The purchasing office for the state's technical colleges is about to tender for machine-tending robots, and I want us to bid. It's a six-axis collaborative arm with a two-finger gripper that loads small machining centres while students work beside it, so ISO 10218-1 applies. They expect to take 300 a year. The tender scores price and repair: a college technician should be able to change a joint's drive in half a day. Our build cost has to stay under €14,000, gripper included.

It must carry 12 kg at the tool face, gripper included, with the load's centre up to 100 mm beyond that face. Reach is 1,300 mm from the base axis to the wrist centre, and it should come back to a point within 0.2 mm. Base and shoulder turn at 120°/s, the other joints at 180°/s, and base and tool need at least 300° each way. The gripper takes parts up to 125 mm wide and 2 kg, often oily, with at least 100 N. Heavier work gets its own tool. Nothing may drop or sag when the power fails. Coolant splashes about, so IP54. Keep it under 70 kg, because the colleges set it up with a small workshop crane.

It plugs into our existing cabinet: 48 V DC, 400 W on average, CAN FD, through one M23 power cable and one M12 bus cable. The cabinet also has a 24 V, 1 A outlet with RS-485 for a gripper. The colleges' stands have four M10 threads on a 170 mm square and two 8 mm dowels 184 mm apart. The tool face is ISO 9409-1-50-4-M6, so they can fit the tools they already own.

# The design

**What the load asks of each joint**

1. The worst pose is the arm stretched out level with the tool pointing outward. The load's centre is then 1,517 mm from the shoulder axis J2: 12 × 9.81 × 1.517 = 179 N m. The links add about 210 N m, from estimated masses of 11, 9, 4.5, 5 and 1.5 kg from upper arm to flange. J2 must hold about 390 N m, the elbow J3 about 175, and the wrist joints J4 to J6 at most about 50.

2. J2 sits 110 mm ahead of the base axis. With J2 on that axis, the links would have to be 110 mm longer in all, and J2 would need about 420 N m. The upper arm is 591 mm long and the forearm 590, with a 105 mm step at the elbow: 110 + 591 + √(590² + 105²) = 1,300.3 mm. With 590 mm for both, the reach would fall 0.7 mm short.

3. The upper arm stands beside the plane of the base axis, and the elbow leads back to it. The forearm is cranked to one side and the wrist returns, so that the three wrist axes meet in that plane. The price is twist: 32 kg beyond the upper arm, about 0.2 m to one side, gives 63 N m.

**Drives without play, in three sizes**

4. All joints use hollow strain wave gears. A planetary gear with only one arc minute of play would move the load by 0.44 mm at 1,517 mm, over twice the limit.

| Joint | Gear | Motor | Rated / peak, N m | Needed, N m |
|---|---|---|---|---|
| J1, J2 | size 40, 120:1 | 4.2 N m | 400 / 617 | 390 (J2) |
| J3 | size 32, 120:1 | 2.0 N m | 190 / 353 | 175 |
| J4–J6 | size 20, 100:1 | 0.85 N m | 64 / 107 | 50 at most |

Rated torque is the lesser of motor × ratio × 0.8 and the gear's mean limit. At J2, size 32 would fail: even its peak of 353 N m is below the holding torque. Full joint speed needs about 2,400, 3,600 and 3,030 rpm from the motors.

5. Each drive is a cartridge with gear, motor, brake, encoders and drive board, pushed into its casting from the seam. Building the drives straight into the links would save some flanges, but a technician would then have to align gears. Three sizes for six joints also keep tooling and spares down.

6. J1 to J3 use cup gear sets with a separate crossed roller bearing (90 × 115 mm, or 60 × 90 at J3). J4 to J6 use complete units with their own bearing. J4 needs more. The bearing lies 0.12 m from J3 and the mass beyond it 0.73 m on average, so at J3's peak torque about 353 × (1 − 0.12 / 0.73) = 295 N m tilts it, while the unit's bearing takes about 187 by catalogue, to be confirmed. Its output flange therefore runs on through a second bearing, 54.5 mm further out, in a steel sleeve.

7. Spring-applied brakes hold 5 × 120 = 600, 2.5 × 120 = 300 and 1.2 × 100 = 120 N m at the joints, above every holding torque. Coils and gate drivers have a supply of their own, so a stop kills the drives and sets the brakes whatever the controllers do.

8. A 20-bit encoder on each output resolves 0.009 mm at the load and counts turns without power. Contact is detected from motor current. Torque sensors in six joints would be surer, but they work against the cost target. At 120°/s the stretched arm swings its load at 3.4 m/s, so while anyone is in reach a safety-rated limit in the controller keeps tool and elbow to 250 mm/s, the reduced speed of ISO 10218-1. Loading takes longer: a move of one metre needs at least 4 s. Contact forces have to be measured at that speed, and the limit set lower if a blow could still do harm. The arm can't sense people, so the limit stays on unless a safety scanner or a closed guard shows that nobody is in reach.

**Links that resist twist**

9. The five links and the base are sand cast in A356, with walls from 9 mm in the base to 5 mm in the forearm. Milling the upper arm from solid would start from over 40 kg of billet for a part of 6.2 kg. Die casting needs steel tools that 300 a year won't repay.

10. Upper arm and forearm are closed boxes: a cast web, 6 and 5.5 mm thick, lies just under each long cover. An open trough would be far softer in twist, and a plastic cover can't replace the web. Round windows in it let the core's prints through.

**Wires inside, splashes outside**

11. Power and bus run through the joints' hollow shafts, with bores of 22, 15 and 13 mm, tied at both ends so that they twist along the axis. That allows 360° each way without slip rings; J3 is limited to 165°.

12. A face seal closes each seam between links, its lip folded by 0.7 mm. The moulded covers sit on foam squeezed from 1.5 to 1 mm, and a foot under each screw sets that gap.

13. The gripper's cable runs outside to the cabinet, with a coupler at the forearm. It can be changed without opening the arm, and both tool sockets stay free. In return it can snag, and its loops wear.

**A gripper that holds without power**

14. The gripper's drive is bought as a unit: motor, 16:1 planetary gear, 47:1 self-locking worm and the two cranks. We make the rest of the fingers. 0.11 N m × 16 × 0.8 × 47 × 0.4 = 26 N m for both, and 125 N on a 100 mm link needs 2 × 12.5 = 25. A 44.5° swing opens the pads by 2 × 100 × sin 44.5° = 140 mm. A spring-held hinge keeps the pads parallel, and lets the tip curl round work that meets the finger's root.

**Making it at 300 a year**

- Castings: one core each; seats, sockets and cover faces milled; painted.
- Carriers, end shields and gear housings: turned 6061, which carries motor heat to the casting. Output flanges, retainers and clamp discs: turned C45, because they take screw pressure and press fits. Pilots and their bearing seats share a chucking where they must run true.
- Large covers: moulded PC-ABS, gated from inside so that no mark shows.
- Gaskets, lid and name plate: laser-cut sheet.
- Finger links: milled 6061, reamed for 4 mm pins.
- Bought: gears, bearings, motors, brakes, encoders, seals, connectors and gripper drive.

**Assembly and repair**

1. Build each cartridge on the bench and run it in.
2. Screw the cartridges into base, shoulder, elbow and wrist.
3. Build upward; each link is screwed to its output flange from inside, through the opening its cover closes.
4. Thread, tie and plug in the harnesses.
5. Fit the collar and thread the flange's harness through it, then fit light ring, tool flange, gaskets and covers.
6. Mount the gripper and tie on its cable.

To change a drive, cut the gripper cable's ties where they cross a cover, open the covers, unplug and untie the wires, take their plug housings off and draw them out of the hollow shaft. Next hang everything beyond the joint from the workshop crane: at J2 that is 31 kg without the gripper, and it would fall. Then take out the twelve link screws and part the seam; the gear's twelve screws free the cartridge. For J6 the tool flange must come off first, because it covers the link screws. For J1 the whole arm must be lifted off the base, and the base off its stand, because its plugs are reached from below.

**Check against the brief**

- 12 kg, centre 100 mm out: to be tested. On estimated masses J2 needs about 390 of its rated 400 N m and J3 175 of 190, so weigh the links early. If they are heavier, these joints need stronger motors; the gears' mean limits are 451 and 216 N m.
- Reach: met, 110 + 591 + 599.3 = 1,300.3 mm against 1,300.
- Return within 0.2 mm: to be tested; the encoder step is 0.009 mm.
- 120 and 180°/s: drives chosen for them; to be tested under load. With anyone in reach, the safety limit keeps the arm slower.
- 300° each way at base and tool: the joints give 360°. To be tested with the gripper's cable, which hangs free from the upper arm to the cabinet and must follow the base. There are no hard stops, so the controller must keep the links from meeting.
- Gripper: opening met, 140 mm; force 125 N by calculation. With friction of 0.2, two pads hold 2 × 0.2 × 125 = 50 N against the 20 N of 2 kg. The 0.2 is assumed, and fast moves add to the 20 N: force and grip on oily parts to be tested. If parts slip, the smooth pads need grooves.
- Power failure: missed. By calculation the brakes on all six joints and the gripper's worm hold the load, but the arm sags before the brakes bite, and it may not sag at all. How far is to be tested. Motors and controllers need a capacitor that lets them hold the arm until then. It must be kept from feeding the brakes, which would stay open while it drains; its size, and room for it, have to be worked out.
- IP54 and ISO 10218-1: to be tested, above all contact detection without torque sensors, and the contact forces at 250 mm/s. The covers' EPDM foam swells in oil, which coolant can carry, so it must be changed to nitrile foam.
- Under 70 kg: met. The design mass is 54 kg.
- 48 V, M23, M12, CAN FD and the gripper's 24 V outlet: met; the gripper draws about 12 W of the outlet's 24. 400 W on average: missed on the design currents, 48 × (9 + 1.3 + 0.7) = 528 W. The motors' mean must fall from 9 to 6.3 A, by slower moves or rests on the brakes; then to be tested on a real cycle.
- Stand and tool face: met, with four 11 mm holes on a 170 mm square and two 8 mm dowel holes 184 mm apart; four M6 on a 50 mm circle within a 63 mm pilot.
- Drive change in half a day: to be tested; J1 is the worst.
- €14,000: not costed. Castings instead of billet, three cartridge sizes, no torque sensors and a bought gripper drive serve it. All parts and labour must be priced before the bid.
- Weak spot: the gripper's outside cable bends tighter at the ends of the wrist's travel than such cable is meant to. Treat it as a wearing part. That doesn't settle it: before release it needs wider loops there or a cable made for such bends, and guides where it could snag.

I haven't yet worked the capacitor, the nitrile foam or the changes to the gripper's cable into the model that follows. They hold up the arm's release, and so does the measuring of contact forces, because students stand beside the arm.

design.py (build123d, millimetres) builds the pieces and their assembly, and ends with product, the parts list, where each made piece names the folder of its shop programs. Its other words: bodies: what moves as one, the first standing still; joins: how the copies of a body hold; joints: a tree, each at 0 in the pose drawn; stops: copies that meet at the end of a range; loops: pins that close a linkage; couples: gears, screws, belts and cables; followers: pushed along until they touch; springs: their two ends; order: each copy with the way it comes from, and how far; show: about six seconds of the product at work; stands: false if it is held, hung or bolted down; mounted: what a wall, door or bench holds; yearly: how many are made in a year; spec: the ratings, loads, sizes and flows of such a product; drives: what moves each axis; tools: tool points with their payload; harnesses: wires and cables with their ends, holds and runs, cut to length; tolerances: datums, sizes and fits that matter, by piece. Part 1 of 4:

FILE: design.py
"""Six-axis collaborative robot arm, 12 kg at 1300 mm, with a two-finger gripper."""
from collections import namedtuple
from dataclasses import dataclass, replace
from functools import cache
from math import acos, atan2, cos, degrees, hypot, radians, sin, sqrt, tan

from build123d import *


# ---------------------------------------------------------------- axes
SHOULDER_Z = 297  # mounting face to J2
SHOULDER_AHEAD = 110  # J1 to J2
UPPER_ARM = 591  # J2 to J3
ELBOW_STEP = 105  # J3 to J4
FOREARM = 590  # J3 to J5, along J4
SEAM_1, SEAM_2, SEAM_3, SEAM_4, SEAM_5, SEAM_6 = 193, 153, 109, 128, 140, 168  # where the links part, along each axis
SEAM_GAP = 1
POSE = (25, -4, 52, 188, -19, 124)  # J1 to J6; at 0 the upper arm is upright, the forearm level, the tool down
FINGER_SWING = 22  # from upright; 0 is shut, 44 is open

# ---------------------------------------------------------------- castings
DRAFT = 1.1
STOCK = 2.5  # left on cast faces that are machined
RIM = 9  # depth of the flange under each cover
SEAL_W, SEAL_DEPTH, SEAL_SQUEEZE = 2.5, 8, 0.7  # rebate of the seam seals, and how far their lips fold
MARK_W, MARK_L, MARK_DEPTH, COLLAR_MARK_L = 3, 8, 1.2, 13  # zero marks at the seams

COLUMN_D = 164
FOOT_W, FOOT_H, FOOT_CORNER_H, FOOT_SPOT, FOOT_R = 204, 22, 11, 2, 14
FOOT_BOLTS, FOOT_DOWELS = 170, 184  # square of four M10; two 8 mm dowels
BOX_W, BOX_H, BOX_REACH, BOX_BLEND, FOOT_BLEND = 90, 84, 135, 8, 9
BASE_WALL = 9
LID_D, LID_T, LID_RECESS, LID_MOUTH = 152, 2, 6.5, 128
LID_GASKET_T, LID_GAP = 1, 0.8  # solid rubber, free and squeezed
SOCKET_Z, POWER_X, BUS_X, SOCKET_SCREWS = 50, 15, -20, 19.8

DRUM_D, DRUM_END, DRUM_BLEND = 164, -89, 5
TOP_SLOPE = 20  # the shoulder's top falls to the rear
SHOULDER_WALL = 8
FEED_ANGLES, FEED_R, FEED_W = (-12, 90, 192), 62, 28  # ribs in the column, through which risers feed the J1 socket: their crests from J1, and their width

HEAD_D = 128  # upper arm at the elbow
ARM_W, ARM_BLEND, ARM_EDGE, HUB_BLEND = 90, 80, 10, 10
ARM_LEAN, ARM_INNER, ARM_SEAT = 6.5, 194, 285  # inner face and cover seat, where they cross J2
ARM_WALL, ARM_TROUGH = 7, 3  # a web closes the section, this far below the cover's seat; the harness lies on it
ARM_WINDOWS, ARM_WINDOW_D = (195, 300, 405), 26  # the core's prints pass the web

ROLL_D, ROLL_TAIL_D, ROLL_TAIL, ROLL_EDGE = 104, 108, 60, 16  # the J4 barrel
NECK_W, NECK_TOP, NECK_SIDE, NECK_CORNER, NECK_BLEND, BARREL_BLEND = 110, 97, 50, 16, 12, 16
ELBOW_SEAT, ELBOW_LEAN = 62, 4
ELBOW_WALL = 6

ROOT_END, CRANK_BACK, CRANK_R = 212, 161, 52
BEAM_W, BEAM_EDGE, BEAM_BLEND, ROOT_BLEND = 67, 12, 50, 20
BEAM_LEAN, BEAM_INNER, BEAM_OUTER = 7.5, 66, 136  # faces of the beam, produced back to J3
CAP_STEP = 78  # the roll cap's tail, from J4
KNUCKLE_D, KNUCKLE_RELIEF_D = 102, 108  # forearm at the wrist, and the relief where the wrist's barrel passes the beam
KNUCKLE_BOSS_D = KNUCKLE_RELIEF_D + 12  # keeps a full wall behind that relief
BEAM_WALL, BEAM_TROUGH = 5, 3.5  # closed like the upper arm
BEAM_WINDOWS, BEAM_WINDOW_D, BEAM_WEB_END = (140, 255), 20, 358  # beyond the web's end the harness comes up from J4

WRIST_D, WRIST_END_D, WRIST_THROAT, WRIST_HEEL = 105, 100, 12, 46
DOME_SEAT = 3  # from the wrist point
WRIST_WALL = 5.5

# ---------------------------------------------------------------- covers
COVER_WALL = 2.5
GASKET_T, GASKET_GAP = 1.5, 1  # closed-cell EPDM foam, free and squeezed
STOP_D = 5.6  # a foot under each screw sets that gap
WELL_D, WELL_FLOOR = 7, 2  # pocket of each cover screw
WELL_SLOT = 5  # the long covers' holes are slotted for shrinkage
DRUM_COVER_H, TOP_COVER_H, ARM_COVER_H, ELBOW_COVER_H, ROLL_CAP_H, BEAM_COVER_H = 10, 8, 13, 9, 10, 16
DOME_PROUD = 1.2
WELL_LIP = 0.4  # rounds the mouths of the dome's wells, which run out on its steep sides
WELL_TIE = 6  # joins its two middle wells to the wall
RINGS = {"Shoulder": (120, 102, 0), "Elbow": (84, 70, UPPER_ARM / cos(radians(ARM_LEAN)))}  # outside, inside, place on the cover
RING_RECESS, RING_H, RING_EDGE, CAP_T = 1.5, 3, 1.5, 2

# ---------------------------------------------------------------- flange: z from the J6 seam
COLLAR_D, COLLAR_TOP = 98, 22.5
LIGHT_D, LIGHT_TOP, LIGHTS = 103, 28, 24
FLANGE_SHOULDER, FLANGE_FACE = 52, 59
FLANGE_SCREW_PCD, FLANGE_ROOM_D, FLANGE_ROOM_TOP = 84, 60, 44
TOOL_PCD, TOOL_PILOT, TOOL_RECESS, TOOL_PIN = 50, 63, 31.5, 6  # ISO 9409-1-50-4-M6
PORT_FLAT, PORT_X, PORT_Z = 44, 9.5, 38  # two M8 tool sockets
SPIGOT_D, SPIGOT_BORE, SPIGOT_FOOT = 92, 78, 20  # the tool flange stands on this spigot in the collar's recess
LIGHT_HOLE_D, LIGHT_Z, LIGHT_ROOM = 4, 25.5, 0.4  # each light shines through the spigot; room for the light ring's silicone
BOARD_RELIEF, BOARD_RELIEF_R, BOARD_LAND_D = 1, 1.6, 6.5  # relief behind the light board, its corners, and the lands that it leaves

# ---------------------------------------------------------------- gripper: z from the flange's face
COUPLING_D, COUPLING_H, COUPLING_SKIRT = 75, 14, 4
PALM_TOP, NOSE_W, PALM_SIDE, PALM_BAR = 107, 28, 26, 50  # a bar stands out on each side, between the cranks' pivots
CRANK_PIVOT, KNUCKLE_PIVOT = (30.6, 75), (12.7, 81.5)
LINK_L, CRANK_L, CRANK_ANGLE = 100, 32, 60
STOP_R, CURL = 12, 25  # the stop pin from the outer finger's hinge, and how far that hinge gives
COIL_WIRE, COIL_R, COIL_TURNS, COIL_PITCH, COIL_LEGS, COIL_SLOT, COIL_PRELOAD = 1.4, 3.5, 4, 1.45, (13, 11), 7.5, 22  # its torsion spring
FINGER_BOSS_R, FINGER_BOSS_L = 9.5, 30
FINGER_W, KNUCKLE_W, FORK_W, BLADE_W = 27, 35, 39, 14
PIN_D, PIN_PLAY, SIDE_PLAY = 4, 0.03, 0.3
TIP_FOOT, TIP_END, TIP_T, TIP_HEEL, PAD_T, TIP_SCREW = 11, 78, 6, 14, 1.5, 18
TIP_TOE = 0.25  # the pads lean together by what the pins' play lets them splay
FINGER_OPEN = 44.5
WORM_D, WORM_L, WORM_RATIO, WHEEL_W = 14, 22, 47, 8
HAND_ROTOR_D, HAND_ROTOR_Z, HAND_SHAFT_D = 24, (20, 44), 6  # the gripper's motor
PLANET_D, PLANET_Z, PLANET_RATIO, SUN_TOP = 20, (46, 60), 16, 52  # two planetary stages of 4:1 between motor and worm

# ---------------------------------------------------------------- screws
PITCH = {2: 0.4, 2.5: 0.45, 3: 0.5, 4: 0.7, 5: 0.8, 6: 1, 8: 1.25, 10: 1.5}
CLEAR = {2: 2.4, 2.5: 2.9, 3: 3.4, 4: 4.5, 5: 5.5, 6: 6.6, 8: 9, 10: 11}
SCREW_HEAD = {2: (3.8, 1.5), 2.5: (4.5, 2), 3: (5.5, 2.5), 4: (7, 3), 5: (8.5, 4), 6: (10, 5), 8: (13, 6), 10: (16, 8)}  # ISO 4762: across, key

# ---------------------------------------------------------------- joint cartridges
BEARING_W, TUBE_BEARING_W, LIP_SEAL_W = 7, 4, 4
SPRING_T = 2  # working height of the wave washer, which is 3.8 high when free and solid at 0.6
SNAP_T, SNAP_W, SNAP_GROOVE = 0.79, 3, 1  # light snap ring of the locating bearing, which has 430 N at most to hold: thick, wide, and its groove's width
PILOT_L, PILOT_PLAY, BOND, GRIP = 3.5, 0.04, 0.06, 0.012  # carrier's pilot; play of pilots; bond line; bearing seats' interference
REGISTER, SLIDE = 0.01, 0.02  # play of what centres a gear's parts; play of sliding fits
TUBE_GRIP, CAM_GRIP = 0.03, 0.04  # interference of the cable tube, and of wave generator and brake hub
ROLLER_W, ROLLER_LAND = 13, 4  # crossed roller bearing: width, and what its shoulders cover
RETAINER_T, DISC_T, SHIM_ROOM, NIP = 6.5, 7, 0.5, 0.03  # each of its rings is clamped through a shim, peeled to the measured room and the nip
RIM_SCREW_PCD, RIM_SCREW_SUNK = 80, 3.5  # twelve M5 hold the large clamp disc beside the ring
CUP_RING_T, CUP_RING_R, CUP_RING_INSET = 5, 2, 0.5  # clamp ring in a gear's cup: thick, its rounded edge, and how far inside the boss its face ends
OUTPUT_SEAL_W, OUTPUT_SEAL_LIP = 5, 1  # oil seal of a cup gear's output, and the retainer's lip that it stops on
FLAT, FLAT_PLAY = 0.6, 0.06  # depth of the shaft's driving flats, and their play in a hub
CAM_LEAD, CAM_FOOT, CAM_STEP = 4, 6.5, 0.5  # a wave generator slips this far onto the flat before it grips; length and step of its round lower seat
TEETH, TOOTH_H, BRAKE_HUB_L = 24, 1, 9.5  # spline that the brake disc floats on
STEADY_BORE, STEADY_D, STEADY_W, STEADY_Z = 55, 72, 9, 40  # J4's second bearing, a 6811
SLEEVE_D, SLEEVE_T, ROLL_NECK_D, ROLL_BORE, ROLL_SLOT = 78, 5, 56, 32, (9, 4.5)  # its sleeve; J4's long output flange, with a slot for the tie bracket
GUARD_T, GUARD_SUNK = 1.2, 1.5  # flange of the cable guard, and its recess
CODE_W, CODE_L, CODE_HUB, CODE_SCREW_Z, SET_SCREW_L = 3, 6.5, 5, 4.5, 3  # encoder ring: track, whole length, hub over the bore; its M2 set screws
SINK_ANGLE, SINK_W, SINK_T, SINK_HEAD, SINK_REACH, SINK_SCREWS, SINK_GRIP = 202, 20, 11, 8, 27.5, 12, 30.5  # heat post under the large board
SINK_GAP, SINK_PAD_T, SINK_PAD_L = 0.8, 1, 15  # its pad, squeezed and free
PLATE_T, BOARD_T, BOARD_POST = 2, 1.6, 10
READER = (9, 18, 4)  # radial, across, high
READER_GAP, READER_SCREWS, READER_ANGLE, READER_PEG = 0.4, 12, 32, 3
POST_ANGLES = (70, 180, 290)  # uneven, so that plate and board fit one way
LEGS, LEG_STEP, LEG_SUNK = ((60, 84, 94), (156, 166, 190), (266, 276, 300)), 2, 3.5  # encoder plate: each leg's start, screw and end; its pilot; its screws' heads
TIE_SCREW_R, TIE_TONGUE_R, TIE_H, TIE_W, TIE_T, TIE_HOLE_D = 20, 5, 22, 8, 1, 3.2


@dataclass(frozen=True)
class Drive:
    """One size of cartridge, with a hat-type gear unit. Its z runs from the seam toward the driven link; its leads leave at +x."""
    size: int
    ratio: int
    gear_d: float
    spline_d: float  # the output
    ring_pcd: float
    spline_pcd: float
    ring_l: float
    spline_l: float
    ring_m: float  # threads of the fixed and the turning bolt circle
    m: float
    top: float  # under the heads of the fixed screws
    flange_t: float
    link_t: float
    carrier_t: float
    carrier_d: float
    throat_d: float  # the casting's bore behind the seat
    stator_d: float
    gap_d: float
    stack: float
    coil: float
    shaft_d: float
    shaft_bore: float
    tube_d: float
    tube_bore: float
    tube_seat: float  # outside of the tube's bearing and seal
    bearing_d: float
    brake_d: float
    brake_l: float
    code_d: float  # encoder rings
    board_d: float
    lengths: tuple  # screws: gear, link, output, brake

    cup = False
    bottom = property(lambda s: s.top - s.ring_l)
    seat = property(lambda s: s.bottom - s.carrier_t)
    throat = property(lambda s: s.seat - 3 * s.ring_m - 3)
    spline_top = property(lambda s: s.top + s.spline_l)
    face = property(lambda s: s.spline_top + s.flange_t)
    link_back = property(lambda s: s.face + s.link_t)
    pin_depth = property(lambda s: min(s.flange_t - 3 * s.cup, 7))  # the dowel stands on the gear, or in a blind hole
    link_bore = property(lambda s: s.spline_pcd - 3 * s.m - 3)
    flex_d = property(lambda s: round(2.54 * s.size))
    register = property(lambda s: s.spline_d)  # the gear's ground bore, which centres the motor
    hub_end = property(lambda s: s.spline_top - 4)
    tube_top = property(lambda s: s.face - GUARD_SUNK - 1)
    front_bearing = property(lambda s: s.bottom - 2.5)
    shoulder = property(lambda s: s.front_bearing - BEARING_W)
    snap_d = property(lambda s: s.bearing_d + (1.5 if s.bearing_d > 50 else 1.2))
    wall = property(lambda s: s.shoulder - 2)
    stack_top = property(lambda s: s.wall - 1 - s.coil)
    coil_end = property(lambda s: s.stack_top - s.stack - s.coil)
    rear_bearing = property(lambda s: s.coil_end - 1)
    carrier_end = property(lambda s: s.rear_bearing - PILOT_L)
    back = property(lambda s: s.rear_bearing - BEARING_W - SPRING_T - 1.5)
    leg_l = property(lambda s: s.brake_l + 7)
    leg_foot = property(lambda s: s.back + LEG_STEP)
    leg_bore = property(lambda s: s.brake_d + 1)
    plate = property(lambda s: s.back - s.leg_l)
    plate_d = property(lambda s: max(s.board_d, s.brake_d + 18))
    brake_hub = property(lambda s: s.rear_bearing - BEARING_W - BRAKE_HUB_L)
    board = property(lambda s: s.plate - PLATE_T - BOARD_POST)
    tube_end = property(lambda s: s.plate - PLATE_T - CODE_L)
    stub_d = property(lambda s: s.shaft_d - 1)
    cam_hub = property(lambda s: s.shaft_d + 5)
    tube_seal_w = property(lambda s: 4 if s.tube_d > 20 else 3)
    cam_top = property(lambda s: s.hub_end - 2)
    cam_bottom = property(lambda s: s.top - 6)
    cam_knee = property(lambda s: s.front_bearing + CAM_FOOT)
    shield_pcd = property(lambda s: (s.carrier_d + s.stator_d) / 2)
    post_pcd = property(lambda s: s.board_d - 8)
    brake_pcd = property(lambda s: s.brake_d - 8)
    play = property(lambda s: PILOT_PLAY * (2 if s.size > 20 else 1))
    lead_r = property(lambda s: s.stator_d / 2 - 2)


@dataclass(frozen=True)
class CupDrive(Drive):
    """A cartridge with a cup-type gear set, which is slimmer for its torque. The cup is the output, on a bearing of its own."""
    set_l: float
    rim_l: float  # the circular spline and its pilot
    rim_pilot: float
    boss_d: float  # the cup's boss
    boss_bore: float
    boss_t: float
    boss_pcd: float
    boss_m: float
    roller_bore: float
    roller_d: float

    cup = True
    rim_top = property(lambda s: s.bottom + s.rim_l)
    boss_top = property(lambda s: s.bottom + s.set_l)
    cup_floor = property(lambda s: s.boss_top - s.boss_t)
    cup_ring_d = property(lambda s: s.boss_d + 2 * (CUP_RING_R - CUP_RING_INSET))
    register = property(lambda s: s.flex_d + 4)
    hub_end = property(lambda s: s.boss_top - 3)
    hub_face = property(lambda s: s.boss_top + DISC_T)
    roller = property(lambda s: s.hub_face + SHIM_ROOM)
    housing_top = property(lambda s: s.top - RETAINER_T)
    roller_top = property(lambda s: s.roller + ROLLER_W)
    retainer_foot = property(lambda s: s.roller_top + SHIM_ROOM)
    cam_top = property(lambda s: s.rim_top - 2)
    cam_bottom = property(lambda s: s.bottom + 5)


LARGE = CupDrive(size=40, ratio=120, gear_d=135, spline_d=108, ring_pcd=124, spline_pcd=88, ring_l=84, spline_l=1, ring_m=6, m=6, top=60,
                 flange_t=10, link_t=9, carrier_t=7, carrier_d=107, throat_d=109, stator_d=94, gap_d=62, stack=32, coil=6,
                 shaft_d=40, shaft_bore=30, tube_d=25, tube_bore=22, tube_seat=32, bearing_d=52, brake_d=74, brake_l=23, code_d=52, board_d=90, lengths=(100, 16, 30, 25),
                 set_l=53, rim_l=25, rim_pilot=110, boss_d=64, boss_bore=32, boss_t=4, boss_pcd=50, boss_m=10, roller_bore=90, roller_d=115)  # its circular spline is drilled to order
MEDIUM = CupDrive(size=32, ratio=120, gear_d=110, spline_d=85, ring_pcd=100, spline_pcd=75, ring_l=75, spline_l=1, ring_m=5, m=5, top=59,
                  flange_t=9, link_t=9, carrier_t=7, carrier_d=88, throat_d=91, stator_d=76, gap_d=48, stack=28, coil=5,
                  shaft_d=30, shaft_bore=21, tube_d=17, tube_bore=15, tube_seat=23, bearing_d=42, brake_d=64, brake_l=18, code_d=52, board_d=90, lengths=(90, 16, 25, 20),
                  set_l=44, rim_l=20, rim_pilot=90, boss_d=52, boss_bore=26, boss_t=3.2, boss_pcd=40, boss_m=8, roller_bore=60, roller_d=90)
SMALL = Drive(size=20, ratio=100, gear_d=90, spline_d=70, ring_pcd=84, spline_pcd=62, ring_l=21, spline_l=10, ring_m=3, m=3, top=-2,
              flange_t=7, link_t=5, carrier_t=3, carrier_d=73, throat_d=77, stator_d=60, gap_d=38, stack=17, coil=4,
              shaft_d=25, shaft_bore=19, tube_d=15, tube_bore=13, tube_seat=21, bearing_d=37, brake_d=52, brake_l=13, code_d=38, board_d=74, lengths=(30, 16, 12, 16))
DRIVES = (LARGE, LARGE, MEDIUM, SMALL, SMALL, SMALL)
# J4 carries forearm, wrist and load on a long lever. Its output flange reaches on through a second bearing, which shares the tilting moment with the gear's own.
ROLL = replace(SMALL, spline_d=STEADY_BORE, spline_pcd=46, m=5, flange_t=46, link_t=8, lengths=(35, *SMALL.lengths[1:]))
OUTPUTS = (LARGE, LARGE, MEDIUM, ROLL, SMALL, SMALL)  # what each driven link is screwed to

# Each seam in the frame of the link that houses the drive; the same in the frame of the driven link.
SEATS = (Plane((0, 0, SEAM_1), (0, -1, 0), (0, 0, 1)),
         Plane((SEAM_2, -SHOULDER_AHEAD, SHOULDER_Z), (0, -1, 0), (1, 0, 0)),
         Plane((SEAM_3, 0, 0), (0, 0, -1), (1, 0, 0)),
         Plane((0, -SEAM_4, ELBOW_STEP), (0, 0, 1), (0, -1, 0)),
         Plane((-SEAM_5, 0, 0), (0, 0, -1), (-1, 0, 0)),
         Plane((0, 0, -SEAM_6), (1, 0, 0), (0, 0, -1)))
SOCKETS = (SEATS[0],
           Plane((SEAM_2, 0, 0), (0, 0, 1), (1, 0, 0)),
           Plane((SEAM_3, 0, UPPER_ARM), (0, 0, -1), (1, 0, 0)),
           Plane((0, -SEAM_4, 0), (-1, 0, 0), (0, -1, 0)),
           Plane((-SEAM_5, -FOREARM, 0), (0, 1, 0), (-1, 0, 0)),
           Plane.XY)


def polar(r, angle, centre=(0, 0)):
    return centre[0] + r * cos(radians(angle)), centre[1] + r * sin(radians(angle))


def circle_of(pcd, count, start=0):
    return [polar(pcd / 2, start + 360 * k / count) for k in range(count)]


def slope(angle):
    return tan(radians(angle))


# Cover seats, each in its casting's frame, z outward.
DRUM_SEAT = Plane((DRUM_END, -SHOULDER_AHEAD, SHOULDER_Z), (0, 1, 0), (-1, 0, 0))
TOP_SEAT = Plane(Pos(0, -SHOULDER_AHEAD, SHOULDER_Z) * Rot(-TOP_SLOPE, 0, 0)).offset(DRUM_D / 2 + 1.5)
ARM_COVER_SEAT = Plane((ARM_SEAT, 0, 0), (-slope(ARM_LEAN), 0, 1), (1, 0, slope(ARM_LEAN)))
ELBOW_COVER_SEAT = Plane((-ELBOW_SEAT, 0, 0), (0, -1, 0), (-1, 0, slope(ELBOW_LEAN)))
ROLL_CAP_SEAT = Plane((0, -ROOT_END, 0), (-1, 0, 0), (0, -1, 0))
BEAM_SEAT = Plane((BEAM_COVER_H - BEAM_OUTER - FOREARM * slope(BEAM_LEAN), -FOREARM, 0), (slope(BEAM_LEAN), 1, 0), (-1, slope(BEAM_LEAN), 0))
WRIST_SEAT = Plane((0, 0, 0), (1, 0, -1), (1, 0, 1)).offset(DOME_SEAT)
LID_SEAT = Plane((0, 0, LID_RECESS), (1, 0, 0), (0, 0, -1))
BOX_FACE = Plane((0, BOX_REACH, SOCKET_Z), (1, 0, 0), (0, 1, 0))

# Cover screws, on those seats.
ARM_SPAN = RINGS["Elbow"][2]
TOP_L, TOP_W = 172, 158
BEAM_COVER_L = 419
DRUM_SCREWS = circle_of(DRUM_D - 18, 8, 22.5)
TOP_SCREWS = [(s * x, y) for s in (1, -1) for x, y in ((TOP_W / 2 - 11, 12), *(polar(TOP_W / 2 - 9, a, (0, TOP_L - TOP_W / 2)) for a in (0, 60)))]
ARM_SCREWS = ([polar(DRUM_D / 2 - 8, a) for a in (60, 120, 180, 240, 300)] + [(84 + 114 * k, s * 33) for k in range(5) for s in (1, -1)]
              + [polar(HEAD_D / 2 - 9, a, (ARM_SPAN, 0)) for a in (-112, -56, 0, 56, 112)])
ELBOW_SCREWS = [polar(HEAD_D / 2 - 8, a) for a in (210, 270, 330)] + [(s * x, y) for s in (1, -1) for x, y in ((52, 27), (38, NECK_TOP - 10))]
ROLL_SCREWS = [polar(ROLL_D / 2 - 8, a) for a in (68, 124, 180, 236, 292)]
BEAM_SCREWS = [polar(KNUCKLE_D / 2 - 7, a) for a in (90, 180, 270)] + [(x, s * 24) for x in (54, 139, 243, 347) for s in (1, -1)] + [(BEAM_COVER_L - 10, s * 20) for s in (1, -1)]
DOME_SCREWS = [(s * 65, 0) for s in (1, -1)] + [(x, s * y) for x, y in ((0, 44.5), (43, 33), (-43, 33)) for s in (1, -1)]
LID_SCREWS = circle_of((LID_D + LID_MOUTH) / 2, 6)

# Each cover is gated through a post on its inside, which hangs free in the casting's opening
GATE_D = 3.5
GATES = {"drum": (0, 0), "top": (0, TOP_L / 2), "arm": (ARM_SPAN / 2, 0), "elbow": (0, 16), "roll": (0, 0), "beam": (170, 0), "dome": (48, 0)}


# ================================================================ features that many pieces share
Holes = namedtuple("Holes", "plane points d depth thread pitch sink sink_depth ream", defaults=(0, 0, 0, 0, False))
DOWN = (Align.CENTER, Align.CENTER, Align.MAX)
UP = (Align.CENTER, Align.CENTER, Align.MIN)


def above(z):
    return Plane.XY.offset(z)


def below(z):
    """A face at z that looks down; its y is the piece's -y."""
    return Plane((0, 0, z), (1, 0, 0), (0, 0, -1))


def tapped(plane, points, m, thread, depth=None, pitch=None):
    pitch = pitch or PITCH[m]
    return Holes(plane, points, m, depth or thread + 3 * pitch, thread, pitch)


def drill(*groups):
    """Cuts groups of holes into the part in hand."""
    for g in groups:
        with Locations(g.plane), Locations(*g.points):
            Cylinder(g.d / 2, g.thread or g.depth, align=DOWN, mode=Mode.SUBTRACT)
            if g.depth > g.thread > 0:
                Cylinder((g.d - g.pitch) / 2, g.depth, align=DOWN, mode=Mode.SUBTRACT)
            if g.sink:
                Cylinder(g.sink / 2, g.sink_depth, align=DOWN, mode=Mode.SUBTRACT)


def turned(profile, on=Plane.XY, mode=Mode.ADD):
    """Revolves a profile of (diameter, z) about the plane's normal."""
    with BuildSketch(Plane(on.origin, on.x_dir, -on.y_dir)) as section:
        with BuildLine():
            Polyline([(d / 2, z) for d, z in profile], close=True)
        make_face()
    revolve(section.sketch, Axis(on.origin, on.z_dir), mode=mode)


def ring(outside, inside, z0, z1, on=Plane.XY, mode=Mode.ADD):
    turned([(inside, z0), (outside, z0), (outside, z1), (inside, z1)], on, mode)


def trim(plane):
    """Takes away all that lies outside the plane."""
    split(bisect_by=plane, keep=Keep.BOTTOM)


def seat_profile(s):
    """The machined seat of a cartridge: seal rebate, register, shoulder and throat."""
    rebate = s.gear_d + 2 * SEAL_W
    return [(0, 0), (rebate + 1, 0), (rebate, -0.5), (rebate, -SEAL_DEPTH), (s.gear_d + 1, -SEAL_DEPTH), (s.gear_d, -SEAL_DEPTH - 0.5),
            (s.gear_d, s.seat), (s.throat_d, s.seat), (s.throat_d, s.throat - 1), (0, s.throat - 1)]


def seat_core(s, room_d):
    """The same as cast, opening out into the room behind it."""
    mouth, throat = s.gear_d - 2 * STOCK, s.throat_d - 2 * STOCK
    return [(0, 1), (mouth, 1), (mouth, s.seat + STOCK + 3), (throat, s.seat + STOCK - 1), (throat, s.throat + 1), (room_d, s.throat - 6), (room_d, s.throat - 12), (0, s.throat - 12)]


def ring_points(s):
    return circle_of(s.ring_pcd, 12, 15)


def seat_holes(s, plane):
    return tapped(plane.offset(s.seat), ring_points(s), s.ring_m, 2 * s.ring_m + 2 * PITCH[s.ring_m])


def socket_profile(s):
    """The driven link's side: skirt, pilot on the output flange, cable bore."""
    skirt, lip = s.gear_d + 2, s.face - 4
    return [(0, SEAM_GAP), (skirt, SEAM_GAP), (skirt, lip), (s.spline_d + 1, lip), (s.spline_d, lip + 0.5), (s.spline_d, s.face),
            (s.link_bore, s.face), (s.link_bore, s.link_back), (0, s.link_back)]


def socket_core(s):
    skirt, bore = s.gear_d + 2 - 2 * STOCK, s.link_bore - 2 * STOCK
    return [(0, 0), (skirt, 0), (skirt, s.face - 9), (s.spline_d - 2 * STOCK, s.face - 6), (bore, s.face - STOCK), (bore, s.link_back + 8), (0, s.link_back + 8)]


def spot_d(s):
    """The face that is cut inside a link for its screws' heads."""
    return s.spline_pcd + SCREW_HEAD[s.m][0] + 4


def link_points(s):
    return [p for k, p in enumerate(circle_of(s.spline_pcd, 16)) if k % 4]


def keeper_points(s):
    return circle_of(s.spline_pcd, 2, 90)


def socket_holes(s, plane):
    """Twelve screws, the dowel that clocks the link, and room for the heads of a hat gear's two flange screws."""
    on = Plane(plane * below(s.face).location)
    heads = [Holes(on, keeper_points(s), SCREW_HEAD[s.m][0] + 0.6, s.link_t)] if s is SMALL else []
    return [Holes(on, link_points(s), CLEAR[s.m], s.link_t), Holes(on, [(s.spline_pcd / 2, 0)], s.m + 0.2, s.link_t), *heads]


def cut_seat(joint):
    turned(seat_profile(DRIVES[joint]), SEATS[joint], Mode.SUBTRACT)
    drill(seat_holes(DRIVES[joint], SEATS[joint]))


def cut_socket(joint):
    s = OUTPUTS[joint]
    turned(socket_profile(s), SOCKETS[joint], Mode.SUBTRACT)
    ring(spot_d(s), 0, s.link_back, s.link_back + 8, SOCKETS[joint], Mode.SUBTRACT)
    drill(*socket_holes(s, SOCKETS[joint]))


def socket_face(joint):
    plane = SOCKETS[joint].offset(SEAM_GAP)
    return Plane(plane.origin, plane.x_dir, -plane.z_dir)


def zero_mark(face, way, d, length=MARK_L):
    """A short flute in the skin, running in from a seam."""
    at = face.to_local_coords(face.origin + Vector(way) * (d / 2 + MARK_W / 2 - MARK_DEPTH))
    return Holes(face, [(at.X, at.Y)], MARK_W, length)


def leave_web(seat, trough, width, length, openings):
    """Leaves a web under a cover's seat standing in the room in hand, with round openings of (x, diameter)."""
    with BuildSketch(seat.offset(-trough)) as web:
        Rectangle(length, width, align=(Align.MIN, Align.CENTER))
        for x, d in openings:
            with Locations((x, 0)):
                Circle(d / 2, mode=Mode.SUBTRACT)
    extrude(web.sketch, trough - RIM, mode=Mode.SUBTRACT)


def clip_holes(planes, trough):
    return [tapped(plane, [(0, 0)], 3, RIM - trough, RIM - trough) for plane in planes]


def cover_holes(seat, points):
    return tapped(seat, points, 3, 6.5)


def rounded(points):
    """A closed outline through (x, y, corner radius)."""
    with BuildSketch() as outline:
        with BuildLine():
            Polyline([p[:2] for p in points], close=True)
        make_face()
        for x, y, r in points:
            if r:
                fillet(outline.vertices().sort_by_distance((x, y, 0))[0], r)
    return outline.sketch


def keyhole(eyes, width, length, blend, corner=0):
    """A bar along x from 0, blended into round eyes of (x, diameter)."""
    with BuildSketch() as outline:
        Rectangle(length, width, align=(Align.MIN, Align.CENTER))
        if corner:
            fillet(outline.vertices().group_by(Axis.X)[-1], corner)
        for x, d in eyes:
            with Locations(Location((x, 0), 180 if x else 0)):
                Circle(d / 2)
        fillet([v for v in outline.vertices() if abs(abs(v.Y) - width / 2) < 1e-3 and any(abs(hypot(v.X - x, v.Y) - d / 2) < 1e-3 for x, d in eyes)], blend)
    return outline.sketch


def blend_in(part, body, radius, where=lambda edge: True):
    """Adds a body to the part in hand, with a fillet where the two meet."""
    before = part.part
    add(body)
    fillet([e for e in new_edges(before, body, combined=part.part) if where(e)], radius)


def hub_edges(part, beam, axis, d):
    """Where a beam runs into a round hub."""
    on_hub = lambda p: abs(hypot(*tuple(axis.to_local_coords(p))[:2]) - d / 2) < 0.01
    return [e for e in part.edges() if all(on_hub(e @ t) and beam.distance_to(e @ t) < 0.01 for t in (0.1, 0.5, 0.9))]


def edges_on(part, plane):
    return [e for e in part.edges() if all(abs(plane.to_local_coords(e @ t).Z) < 1e-3 for t in (0, 0.3, 0.7))]


# ================================================================ outlines of covers and their openings
def drum_outline(inset=0):
    with BuildSketch() as outline:
        Circle(DRUM_D / 2 - inset)
    return outline.sketch


def top_outline(inset=0):
    r, centre = TOP_W / 2 - inset, TOP_L - TOP_W / 2
    with BuildSketch() as outline:
        with BuildLine():
            Polyline((-r, centre), (-r, 1 + inset), (r, 1 + inset), (r, centre))
            ThreePointArc((r, centre), (0, centre + r), (-r, centre))
        make_face()
        fillet(outline.vertices().group_by(Axis.Y)[0], max(12 - inset, 8))
    return outline.sketch


def arm_outline(inset=0, span=ARM_SPAN):
    return keyhole([(0, DRUM_D - 2 * inset), (span, HEAD_D - 2 * inset)], ARM_W - 2 * inset, span, ARM_BLEND + inset)


def elbow_outline(inset=0):
    r, top = HEAD_D / 2 - inset, NECK_TOP - inset
    lean = degrees(atan2((HEAD_D - NECK_W) / 2, NECK_TOP))
    x, y = polar(r, lean)
    half = x - (top - y) * slope(lean)
    with BuildSketch() as outline:
        with BuildLine():
            Polyline((x, y), (half, top), (-half, top), (-x, y))
            ThreePointArc((-x, y), (0, -r), (x, y))
        make_face()
        fillet(outline.vertices().group_by(Axis.Y)[-1], max(NECK_CORNER - inset, 10))
    return outline.sketch


def roll_outline(inset=0):
    return keyhole([(0, ROLL_D - 2 * inset)], BEAM_W - 1 - 2 * inset, CAP_STEP + 20 - inset, ROOT_BLEND + inset, max(12 - inset, 5))


def beam_outline(inset=0):
    return keyhole([(0, KNUCKLE_D - 2 * inset)], BEAM_W - 2 * inset, BEAM_COVER_L - inset, BEAM_BLEND + inset, max(16 - inset, 10))


def arm_mouth():
    less = 2 * MOUTH["arm"]
    return keyhole([(0, DRUM_D - less), (ARM_SPAN, HEAD_D - less)], ARM_W - less, ARM_SPAN, 15)


def dome_mouth():
    with BuildSketch() as outline:
        Ellipse(59, 38.5)
    return outline.sketch


MOUTH = {"drum": 16, "top": 15, "arm": 17, "elbow": 15, "roll": 13, "beam": 15}  # width of each cover's seat


# ================================================================ base
EARTH_LUG = Plane(Rot(0, 0, 150) * Pos(56, 0, 17) * Rot(180, 0, 0))


def column_d(z):
    return COLUMN_D + 2 * (SEAM_1 - z) * slope(DRAFT)


@cache
def base_skin():
    with BuildPart() as box:
        with BuildSketch():
            Rectangle(BOX_W, BOX_REACH + STOCK + 1, align=(Align.CENTER, Align.MIN))
        extrude(amount=BOX_H, taper=DRAFT)
        fillet(box.edges().group_by(Axis.Z)[-1].filter_by(Axis.Y), 10)
    with BuildPart() as column:
        root, rim = column_d(FOOT_H) / 2, column_d(FOOT_H) / 2 + FOOT_BLEND + 1
        revolve(Plane.XZ * rounded([(0, FOOT_H / 2, 0), (rim, FOOT_H / 2, 0), (rim, FOOT_H - 2, 3), (root, FOOT_H + 1, FOOT_BLEND), (COLUMN_D / 2, SEAM_1, 0), (0, SEAM_1, 0)]), Axis.Z)
        blend_in(column, box.part, BOX_BLEND, lambda edge: edge.center().Z > FOOT_H)
    with BuildPart() as skin:
        with BuildSketch():
            RectangleRounded(FOOT_W, FOOT_W, FOOT_R)
        extrude(amount=FOOT_H, taper=2 * DRAFT)
        for angle in (45, 135, 225, 315):  # the corners step down to the bolts
            step = rounded([(FOOT_W / 2 - 4, FOOT_H + 1, 0), (FOOT_W / 2 + 6, FOOT_CORNER_H + FOOT_SPOT, 4), (FOOT_W, FOOT_CORNER_H + FOOT_SPOT, 0), (FOOT_W, FOOT_H + 1, 0)])
            extrude(Plane.XZ.rotated((0, 0, angle)) * step, FOOT_W / 4, both=True, mode=Mode.SUBTRACT)
        add(column.part)
    return skin.part


@cache
def base_room():
    bore, floor = COLUMN_D + 4 - 2 * BASE_WALL, LID_RECESS + RIM
    with BuildPart() as room:
        turned(seat_core(LARGE, bore), SEATS[0])
        turned([(0, -1), (LID_MOUTH, -1), (LID_MOUTH, floor), (bore - 5, floor + 6), (bore, SEAM_1 + LARGE.throat - 12), (0, SEAM_1 + LARGE.throat - 12)])
        with BuildSketch(BOX_FACE.offset(-8)):
            RectangleRounded(BOX_W - 2 * BASE_WALL, 2 * (BOX_H - SOCKET_Z - 7), 6)
        extrude(amount=-BOX_REACH / 1.5)
        with BuildSketch(EARTH_LUG.offset(2)), Locations((20, 0)):
            SlotOverall(53, 13)
        extrude(amount=-18, mode=Mode.SUBTRACT)
    return room.part


FOOT_POINTS = [(s * FOOT_BOLTS / 2, t * FOOT_BOLTS / 2) for s in (1, -1) for t in (1, -1)]
POWER_POINTS = [(POWER_X + s * SOCKET_SCREWS / 2, t * SOCKET_SCREWS / 2) for s in (1, -1) for t in (1, -1)]
FOOT_HOLES = Holes(above(FOOT_CORNER_H + 3), FOOT_POINTS, CLEAR[10], FOOT_CORNER_H + 3, sink=20, sink_depth=3)
DOWEL_HOLES = Holes(below(0), circle_of(FOOT_DOWELS, 2), 8, 10, ream=True)
EARTH_HOLE = tapped(EARTH_LUG, [(0, 0)], 4, 9)
NAME_PLATE = Plane((FOOT_H / 2 * slope(2 * DRAFT) - FOOT_W / 2, 0, FOOT_H / 2), (0, -1, 0), (-1, 0, slope(2 * DRAFT)))
NAME_PLATE_T, NAME_HOLES = 0.8, tapped(NAME_PLATE, circle_of(78, 2), 2.5, 6)
BOX_HOLES = [Holes(BOX_FACE, [(POWER_X, 0)], 20, 8), tapped(BOX_FACE, POWER_POINTS, 2.5, 8, 8),  # M23 flange socket
             tapped(BOX_FACE, [(BUS_X, 0)], 16, 8, 8, 1.5)]  # M12 socket with an M16 x 1.5 shank


def make_base():
    with BuildPart() as base:
        add(base_skin())
        add(base_room(), mode=Mode.SUBTRACT)
        trim(BOX_FACE)
        cut_seat(0)
        ring(LID_D + 1, 0, 0, LID_RECESS, mode=Mode.SUBTRACT)
        ring(14, 0, 0, 3, EARTH_LUG, Mode.SUBTRACT)
        drill(FOOT_HOLES, DOWEL_HOLES, EARTH_HOLE, NAME_HOLES, cover_holes(LID_SEAT, LID_SCREWS), *BOX_HOLES)
    return base.part


# ================================================================ shoulder
def shoulder_section(z, r, ahead, fullness):
    """Round behind J1, and drawn forward into the drum."""
    front = [(r * (1 if k < 6 else -1) * abs(cos(radians(15 * k))) ** (2 / fullness), -ahead * sin(radians(15 * k)) ** (2 / fullness), z) for k in range(1, 12)]
    with BuildLine() as section:
        ThreePointArc((-r, 0, z), (0, r, z), (r, 0, z))
        Spline((r, 0, z), *front, (-r, 0, z), tangents=((0, -1, 0), (0, 1, 0)))
    return Face(section.wire())


def shoulder_column(inset, floor, sunk):
    radius = lambda z: COLUMN_D / 2 - inset + (SHOULDER_Z - SEAM_1 - abs(z - SHOULDER_Z)) * slope(DRAFT) - 0.5
    waist, top = max(SEAM_1 + 12, floor + 4), SHOULDER_Z + DRUM_D / 2 + 10
    rows = [(floor, radius(floor), radius(floor), 2), (waist, radius(waist), radius(waist), 2), (SHOULDER_Z, radius(SHOULDER_Z), 165, 5), (top, radius(top), 160, 5)]
    with BuildPart() as column:
        loft([shoulder_section(*row) for row in rows], ruled=True)
        trim(TOP_SEAT.offset(-sunk))
        with Locations(TOP_SEAT.offset(-DRUM_D / 2 - 5)), Locations((0, inset)):
            Box(2 * COLUMN_D, DRUM_D, DRUM_D, align=(Align.CENTER, Align.MAX, Align.MIN), mode=Mode.SUBTRACT)
    return column.part


@cache
def shoulder_skin():
    with BuildPart() as skin:
        ring(DRUM_D, 0, DRUM_END - SEAM_2, 0, SEATS[1])
        blend_in(skin, shoulder_column(0, SEAM_1 + SEAM_GAP, -2 * DRUM_BLEND), DRUM_BLEND)
        trim(TOP_SEAT)
    return skin.part


@cache
def shoulder_room():
    bore, end = DRUM_D - 2 * SHOULDER_WALL, DRUM_END - SEAM_2
    mouth = DRUM_D - 2 * MOUTH["drum"]
    wall, floor = LARGE.gear_d + 2 + 2 * SHOULDER_WALL, LARGE.link_back + STOCK  # J1's gear reaches up into the drum
    with BuildPart() as room:
        turned(seat_core(LARGE, bore)[:-2] + [(bore, end + RIM + 6), (mouth, end + RIM), (mouth, end - 1), (0, end - 1)], SEATS[1])
        turned([(0, 0), (wall, 0), (wall, LARGE.face - 3), (spot_d(LARGE) + 16, floor), (0, floor)], SOCKETS[0], Mode.SUBTRACT)
        add(shoulder_column(SHOULDER_WALL, SEAM_1 + floor, RIM))
        with BuildSketch(above(SEAM_1)), Locations(*(Location(polar(FEED_R, angle), angle) for angle in FEED_ANGLES)):
            RectangleRounded(FEED_W, FEED_W, SHOULDER_WALL, align=(Align.MIN, Align.CENTER))
        extrude(amount=DRUM_D, mode=Mode.SUBTRACT)
        turned(socket_core(LARGE), SOCKETS[0])
        extrude(TOP_SEAT.offset(1) * top_outline(MOUTH["top"]), -RIM - 4)
    return room.part


SHOULDER_MARKS = [zero_mark(SEATS[1], (0, -1, 0), DRUM_D)]


def make_shoulder():
    with BuildPart() as shoulder:
        add(shoulder_skin())
        add(shoulder_room(), mode=Mode.SUBTRACT)
        cut_socket(0)
        cut_seat(1)
        drill(cover_holes(DRUM_SEAT, DRUM_SCREWS), cover_holes(TOP_SEAT, TOP_SCREWS), *SHOULDER_MARKS)
    return shoulder.part


# ================================================================ upper arm
ARM_SIDE = Plane((0, 0, 0), (0, 0, 1), (1, 0, 0))
ARM_BACK = Plane((ARM_INNER, 0, 0), ARM_COVER_SEAT.x_dir, -ARM_COVER_SEAT.z_dir)
ARM_CLIPS = [Plane(ARM_COVER_SEAT.location * Pos(x, 0, -ARM_TROUGH) * Rot(0, 0, -90)) for x in (115, 240, 360, 480)]
ARM_MARKS = [zero_mark(socket_face(1), (0, -1, 0), DRUM_D), zero_mark(socket_face(2), (0, -1, 0), HEAD_D)]


@cache
def upper_arm_skin():
    with BuildPart() as skin:
        extrude(ARM_SIDE * keyhole([(0, DRUM_D - 0.6), (UPPER_ARM, HEAD_D - 0.6)], ARM_W, UPPER_ARM, ARM_BLEND), ARM_SEAT + 20)
        backs = [Plane(ARM_BACK.location * Rot(way * DRAFT, 0, 0)) for way in (1, -1)]  # crowned, to leave the sand
        for back in backs:
            trim(back)
        fillet([e for back in backs for e in edges_on(skin, back) if abs(e.center().Y) > 1], ARM_EDGE)
        for joint, d in ((1, DRUM_D), (2, HEAD_D)):
            beam = skin.part
            ring(d, 0, SEAM_GAP, ARM_SEAT, SOCKETS[joint])
            trim(ARM_COVER_SEAT.offset(STOCK))
            fillet(hub_edges(skin, beam, SOCKETS[joint], d), HUB_BLEND)
        trim(ARM_COVER_SEAT)
    return skin.part


@cache
def upper_arm_room():
    with BuildPart() as room:
        extrude(ARM_SIDE * arm_outline(ARM_WALL, UPPER_ARM), ARM_SEAT + 20)
        trim(ARM_BACK.offset(-ARM_WALL))
        trim(ARM_COVER_SEAT.offset(-RIM))
        fillet(edges_on(room, ARM_BACK.offset(-ARM_WALL)) + edges_on(room, ARM_COVER_SEAT.offset(-RIM)), 4)
        for joint, d in ((1, DRUM_D), (2, HEAD_D)):  # the two bolting walls
            ring(d - 2, 0, 0, DRIVES[joint].link_back + STOCK, SOCKETS[joint], Mode.SUBTRACT)
            turned(socket_core(DRIVES[joint]), SOCKETS[joint])
        extrude(ARM_COVER_SEAT.offset(1) * arm_mouth(), -RIM - 4)
        hubs = [(0, DRUM_D - 2 * MOUTH["arm"]), (ARM_SPAN, HEAD_D - 2 * MOUTH["arm"])]
        leave_web(ARM_COVER_SEAT, ARM_TROUGH, ARM_W, ARM_SPAN, hubs + [(x, ARM_WINDOW_D) for x in ARM_WINDOWS])
    return room.part


def make_upper_arm():
    with BuildPart() as arm:
        add(upper_arm_skin())
        add(upper_arm_room(), mode=Mode.SUBTRACT)
        cut_socket(1)
        cut_socket(2)
        drill(cover_holes(ARM_COVER_SEAT, ARM_SCREWS), *clip_holes(ARM_CLIPS, ARM_TROUGH), *ARM_MARKS)
    return arm.part


# ================================================================ elbow
def elbow_barrel_d(x):
    return HEAD_D + 2 * (SEAM_3 - abs(x)) * slope(DRAFT) - 1


def elbow_neck(inset, edge):
    outline = Plane.YZ * elbow_outline(inset - 1.2)
    with BuildPart() as neck:
        extrude(outline, NECK_SIDE - inset, dir=(1, 0, 0), taper=DRAFT)
        fillet(neck.edges().group_by(Axis.X)[-1], edge)
        extrude(Plane((0, 0, 0), (0, -1, 0), (-1, 0, 0)) * elbow_outline(inset - 1.2), ELBOW_SEAT + 10, taper=DRAFT)
    return neck.part


def roll_barrel(inset, front):
    outline = rounded([(0, front, 0), (ROLL_D / 2 - inset, front, 0), (ROLL_TAIL_D / 2 - inset, ROLL_TAIL - inset, ROLL_EDGE - inset), (0, ROLL_TAIL + 1.5 - inset, 0)])
    with BuildPart() as barrel:
        revolve(Plane((0, 0, ELBOW_STEP), (0, 0, 1), (-1, 0, 0)) * outline, Axis((0, 0, ELBOW_STEP), (0, 1, 0)))
    return barrel.part


@cache
def elbow_skin():
    ends = (SEAM_3, 0, -ELBOW_SEAT - 10)
    with BuildPart() as barrel:
        turned([(0, 0), *((elbow_barrel_d(x), x - SEAM_3) for x in ends), (0, ends[-1] - SEAM_3)], SEATS[2])
    with BuildPart() as skin:
        add(roll_barrel(0, -SEAM_4))
        blend_in(skin, elbow_neck(0, 14), NECK_BLEND, lambda edge: edge.center().Y < -20)
        blend_in(skin, barrel.part, BARREL_BLEND, lambda edge: edge.center().X > NECK_SIDE - 10)
        trim(ELBOW_COVER_SEAT)
    return skin.part


@cache
def elbow_room():
    bore = HEAD_D - 2 * ELBOW_WALL
    with BuildPart() as barrel:
        turned(seat_core(MEDIUM, bore)[:-2] + [(bore, -SEAM_3 + 10), (0, -SEAM_3 + 10)], SEATS[2])
    with BuildPart() as room:
        add(elbow_neck(ELBOW_WALL, 8))
        blend_in(room, barrel.part, BARREL_BLEND)  # the core follows the blend outside, so that the wall stays even
        add(roll_barrel(ELBOW_WALL, -SEAM_4 - SMALL.throat + 10))
        turned(seat_core(SMALL, ROLL_D - 2 * ELBOW_WALL - 1), SEATS[3])
        with Locations(ELBOW_COVER_SEAT.offset(-RIM)):
            Box(HEAD_D + 4, 2 * NECK_TOP + 6, 3 * RIM, align=UP, mode=Mode.SUBTRACT)
        extrude(ELBOW_COVER_SEAT.offset(1) * elbow_outline(MOUTH["elbow"]), -RIM - 4)
    return room.part


ELBOW_MARKS = [zero_mark(SEATS[2], (0, -1, 0), elbow_barrel_d(SEAM_3)), zero_mark(SEATS[3], (0, 0, 1), ROLL_D)]


def make_elbow():
    with BuildPart() as elbow:
        add(elbow_skin())
        add(elbow_room(), mode=Mode.SUBTRACT)
        cut_seat(2)
        cut_seat(3)
        drill(cover_holes(ELBOW_COVER_SEAT, ELBOW_SCREWS), *ELBOW_MARKS)
    return elbow.part


# ================================================================ forearm
BEAM_CLIPS = [Plane(BEAM_SEAT.location * Pos(x, 2, -BEAM_TROUGH) * Rot(0, 0, -90)) for x in (80, 200, 320)]
FOREARM_MARKS = [zero_mark(socket_face(3), (0, 0, 1), ROLL_D), zero_mark(socket_face(4), (0, -1, 0), KNUCKLE_D)]


def beam_x(face, y):
    return -face + y * slope(BEAM_LEAN)


def crank_plan(inset=0, front=ROOT_END + 10, length=FOREARM):
    """The crank and beam seen along the forearm's z."""
    back, outer, inner = -CRANK_BACK - inset, BEAM_OUTER - inset, BEAM_INNER + inset
    return rounded([(0, back, 0), (beam_x(outer, back), back, CRANK_R - inset), (beam_x(outer, -length), -length, 0),
                    (beam_x(inner, -length), -length, 0), (beam_x(inner, -front), -front, 14 + inset), (0, -front, 0)])

@cache
def forearm_skin():
    with BuildPart() as root:
        ring(ROLL_D, 0, -30, 180, SOCKETS[3])
    with BuildPart() as cheeks:  # the beam widens into the knuckle
        inner = BEAM_SEAT.offset(BEAM_INNER + BEAM_COVER_H - BEAM_OUTER + 1)
        extrude(inner * keyhole([(0, KNUCKLE_D - 1)], BEAM_W - 1.4, 90, BEAM_BLEND), BEAM_OUTER - BEAM_INNER)
        fillet([e for e in edges_on(cheeks, inner) if inner.to_local_coords(e.center()).X < 89], BEAM_EDGE)
        trim(Plane.XZ.offset(FOREARM))
    with BuildPart() as skin:
        extrude(crank_plan(), BEAM_W / 2, taper=DRAFT)
        fillet([e for e in skin.edges().group_by(Axis.Z)[-1] if e.center().X < -5 and e.center().Y > 5 - FOREARM], BEAM_EDGE)
        mirror(about=Plane.XY)
        blend_in(skin, root.part, ROOT_BLEND)
        split(bisect_by=SOCKETS[3].offset(SEAM_GAP))
        with Locations(ROLL_CAP_SEAT):
            Box(2 * CAP_STEP, ROLL_D + 2, 110, align=UP, mode=Mode.SUBTRACT)
        add(cheeks.part)
        ring(KNUCKLE_D, 0, SEAM_GAP, 80, SOCKETS[4])
        trim(BEAM_SEAT)
    return skin.part


@cache
def forearm_room():
    floor, root_floor = SMALL.link_back + STOCK, ROLL.link_back + STOCK
    with BuildPart() as room:
        extrude(crank_plan(BEAM_WALL, ROOT_END - RIM + 1), BEAM_W / 2 - BEAM_WALL, both=True)
        fillet([e for e in room.edges() if abs(e.center().Z) > 1 and e.center().X < -5 and e.center().Y > 5 - FOREARM], BEAM_EDGE - BEAM_WALL)
        ring(KNUCKLE_BOSS_D, 0, -10, floor, SOCKETS[4], Mode.SUBTRACT)
        ring(ROLL_D, 0, 0, root_floor, SOCKETS[3], Mode.SUBTRACT)
        ring(KNUCKLE_D - 2 * BEAM_WALL, 0, floor, 80, SOCKETS[4])
        ring(ROLL_D - 2 * BEAM_WALL, 0, root_floor, ROOT_END - SEAM_4 - RIM, SOCKETS[3])
        trim(BEAM_SEAT.offset(-RIM))
        for joint in (3, 4):
            turned(socket_core(OUTPUTS[joint]), SOCKETS[joint])
        ring(ROLL_D - 2 * MOUTH["roll"], 0, -RIM - 2, 12, ROLL_CAP_SEAT)
        extrude(BEAM_SEAT.offset(1) * beam_outline(MOUTH["beam"]), -RIM - 2)
        leave_web(BEAM_SEAT, BEAM_TROUGH, KNUCKLE_D, BEAM_WEB_END, [(0, KNUCKLE_D - 2 * MOUTH["beam"] + 8)] + [(x, BEAM_WINDOW_D) for x in BEAM_WINDOWS])
    return room.part


def make_forearm():
    with BuildPart() as forearm:
        add(forearm_skin())
        add(forearm_room(), mode=Mode.SUBTRACT)
        ring(KNUCKLE_RELIEF_D, 0, -20, SEAM_GAP, SOCKETS[4], Mode.SUBTRACT)
        cut_socket(3)
        cut_socket(4)
        drill(cover_holes(BEAM_SEAT, BEAM_SCREWS), cover_holes(ROLL_CAP_SEAT, ROLL_SCREWS), *clip_holes(BEAM_CLIPS, BEAM_TROUGH), *FOREARM_MARKS)
    return forearm.part


# ================================================================ wrist
@cache
def wrist_knee(inset=0):
    """The bend between the two legs: half rounds spanned between the throat's curve and the heel's."""
    r, corner = WRIST_D / 2 - inset, WRIST_D / 2 + WRIST_THROAT
    bend = lambda at, steps: [(at - d, at) for d in steps] + [(at, at - d) for d in steps[::-1]]
    throat, heel = bend(-r, [(corner - r) * k for k in (1, 0.7, 0.4)]), bend(r, [corner + r, WRIST_HEEL, 8])
    sides = [Face.make_bezier_surface([[(a, 0, b), (a, y, b), (c, y, d), (c, 0, d)] for (a, b), (c, d) in zip(throat, heel)], [[3, 1, 1, 3]] * 6) for y in (2 * r, -2 * r)]
    ends = [Face(Wire([side.edges().sort_by(axis)[0] for side in sides])) for axis in (Axis.X, Axis.Z)]
    return Solid(Shell(sides + ends))


WRIST_LEGS = ((4, KNUCKLE_D, WRIST_D / 2 + WRIST_THROAT - SEAM_5), (5, WRIST_END_D, WRIST_D / 2 + WRIST_THROAT - SEAM_6))


@cache
def wrist_skin(stock=0):
    with BuildPart() as skin:
        add(wrist_knee())
        trim(WRIST_SEAT.offset(stock))
        for joint, d, z in WRIST_LEGS:
            turned([(0, 0), (d, 0), (WRIST_D, z), (0, z)], SEATS[joint])
    return skin.part


@cache
def wrist_room():
    bore = WRIST_D - 2 * WRIST_WALL
    with BuildPart() as room:
        for (joint, d, z), mitre in zip(WRIST_LEGS, ((1, 0, -1), (-1, 0, 1))):
            with BuildPart():
                turned(seat_core(SMALL, d - 2 * WRIST_WALL + 1)[:-1] + [(bore, z), (bore, z - 2 * WRIST_D), (0, z - 2 * WRIST_D)], SEATS[joint])
                trim(Plane((0, 0, 0), z_dir=mitre))
                trim(WRIST_SEAT.offset(2 - RIM))
        extrude(WRIST_SEAT.offset(1) * dome_mouth(), -RIM - 2)
    return room.part


DOME_HOLES = tapped(WRIST_SEAT, DOME_SCREWS, 3, RIM - 2, RIM - 2)
WRIST_MARKS = [zero_mark(SEATS[4], (0, 0, -1), KNUCKLE_D), zero_mark(SEATS[5], (-1, 0, 0), WRIST_END_D)]


def make_wrist():
    with BuildPart() as wrist:
        add(wrist_skin())
        add(wrist_room(), mode=Mode.SUBTRACT)
        cut_seat(4)
        cut_seat(5)
        drill(DOME_HOLES, *WRIST_MARKS)
    return wrist.part


# ================================================================ covers
def crown(outline, height, edge, inset=0):
    """The body of a cover with a rounded edge, or with an inset the room inside it."""
    with BuildPart() as body:
        extrude(outline(inset), height - inset, dir=(0, 0, 1))
        fillet(body.edges().group_by(Axis.Z)[-1], edge - inset)
    return body.part


def screw_spots(screws, d, slotted):
    with BuildSketch() as spots, Locations(*screws):
        if slotted:
            SlotCenterToCenter(WELL_SLOT - CLEAR[3], d)
        else:
            Circle(d / 2)
    return spots.sketch


def shell_cover(outside, inside, screws, gate, height, slotted=False):
    """Hollows a cover, and sinks a drafted well for each screw, whose foot stands on the seat."""
    grow = height * slope(DRAFT)
    with BuildPart() as hollow:
        add(inside)
        with Locations(*screws):
            Cone(WELL_D / 2 + 1.5, WELL_D / 2 + 1.5 + grow, height, align=UP, mode=Mode.SUBTRACT)
        with Locations(gate):
            Cone(GATE_D / 2, GATE_D / 2 + grow, height, align=UP, mode=Mode.SUBTRACT)
    add(outside)
    add(hollow.part.solids().sort_by(SortBy.VOLUME)[-1], mode=Mode.SUBTRACT)
    with Locations(gate):
        Cylinder(GATE_D / 2, GASKET_GAP, align=DOWN)
    extrude(screw_spots(screws, STOP_D, slotted), -GASKET_GAP)
    extrude(screw_spots(screws, CLEAR[3], slotted), WELL_FLOOR, both=True, mode=Mode.SUBTRACT)
    with Locations(*screws), Locations((0, 0, WELL_FLOOR)):
        Cone(WELL_D / 2, WELL_D / 2 + grow, height, align=UP, mode=Mode.SUBTRACT)


def plain_cover(outline, height, screws, gate):
    with BuildPart() as cover:
        shell_cover(crown(outline, height, height - 2), crown(outline, height, height - 2, COVER_WALL), screws, gate, height)
    return cover.part


def make_drum_cover():
    return plain_cover(drum_outline, DRUM_COVER_H, DRUM_SCREWS, GATES["drum"])


def make_shoulder_cover():
    return plain_cover(top_outline, TOP_COVER_H, TOP_SCREWS, GATES["top"])


def make_elbow_cover():
    return plain_cover(elbow_outline, ELBOW_COVER_H, ELBOW_SCREWS, GATES["elbow"])


def roll_crown(inset=0):
    with BuildPart() as body:
        add(crown(roll_outline, ROLL_CAP_H - GASKET_GAP, ROLL_CAP_H - GASKET_GAP - 0.5, inset))
        tail = Plane((CAP_STEP - 0.5 - inset, 0, 0), z_dir=(1, 0, slope(DRAFT)))  # it runs flush into the crank
        trim(tail)
        if inset:  # the end wall's root is rounded
            fillet([e for e in edges_on(body, tail) if e.center().Z > 0.01], COVER_WALL / 2)
    return body.part


def make_roll_cap():
    with BuildPart() as cap:
        shell_cover(roll_crown(), roll_crown(COVER_WALL), ROLL_SCREWS, GATES["roll"], ROLL_CAP_H)
    return cap.part


def arm_crown(inset=0):
    with BuildPart() as body:
        add(crown(arm_outline, ARM_COVER_H, ARM_COVER_H - 1, inset))
        for outside, _, x in RINGS.values():  # recesses for the rings and caps
            floor = ARM_COVER_H - RING_RECESS - inset
            with Locations((x, 0, floor)):
                Cone(outside / 2 + 0.2 + inset, outside / 2 + 0.4 + inset, 2 * RING_RECESS, align=UP, mode=Mode.SUBTRACT)
    return body.part


def make_upper_arm_cover():
    with BuildPart() as cover:
        shell_cover(arm_crown(), arm_crown(COVER_WALL), ARM_SCREWS, GATES["arm"], ARM_COVER_H, slotted=True)
    return cover.part


def beam_crown(inset=0):
    with BuildPart() as crank:  # its root follows the crank's curve
        extrude(crank_plan(inset - 0.5, length=FOREARM + KNUCKLE_D), BEAM_W / 2 + 0.5 - inset, both=True)
        fillet([e for e in crank.edges().filter_by(GeomType.CIRCLE) if e.radius > CRANK_R / 2], BEAM_EDGE + 1 - inset)
        with Locations((beam_x(BEAM_OUTER, -FOREARM), -FOREARM)):
            Box(KNUCKLE_D, 3 * KNUCKLE_D, 2 * KNUCKLE_D)
    with BuildPart() as body:
        add(crown(beam_outline, BEAM_COVER_H - GASKET_GAP, BEAM_EDGE + 1, inset))
        add(crank.part.moved(BEAM_SEAT.offset(GASKET_GAP).location.inverse()), mode=Mode.INTERSECT)
    return body.part
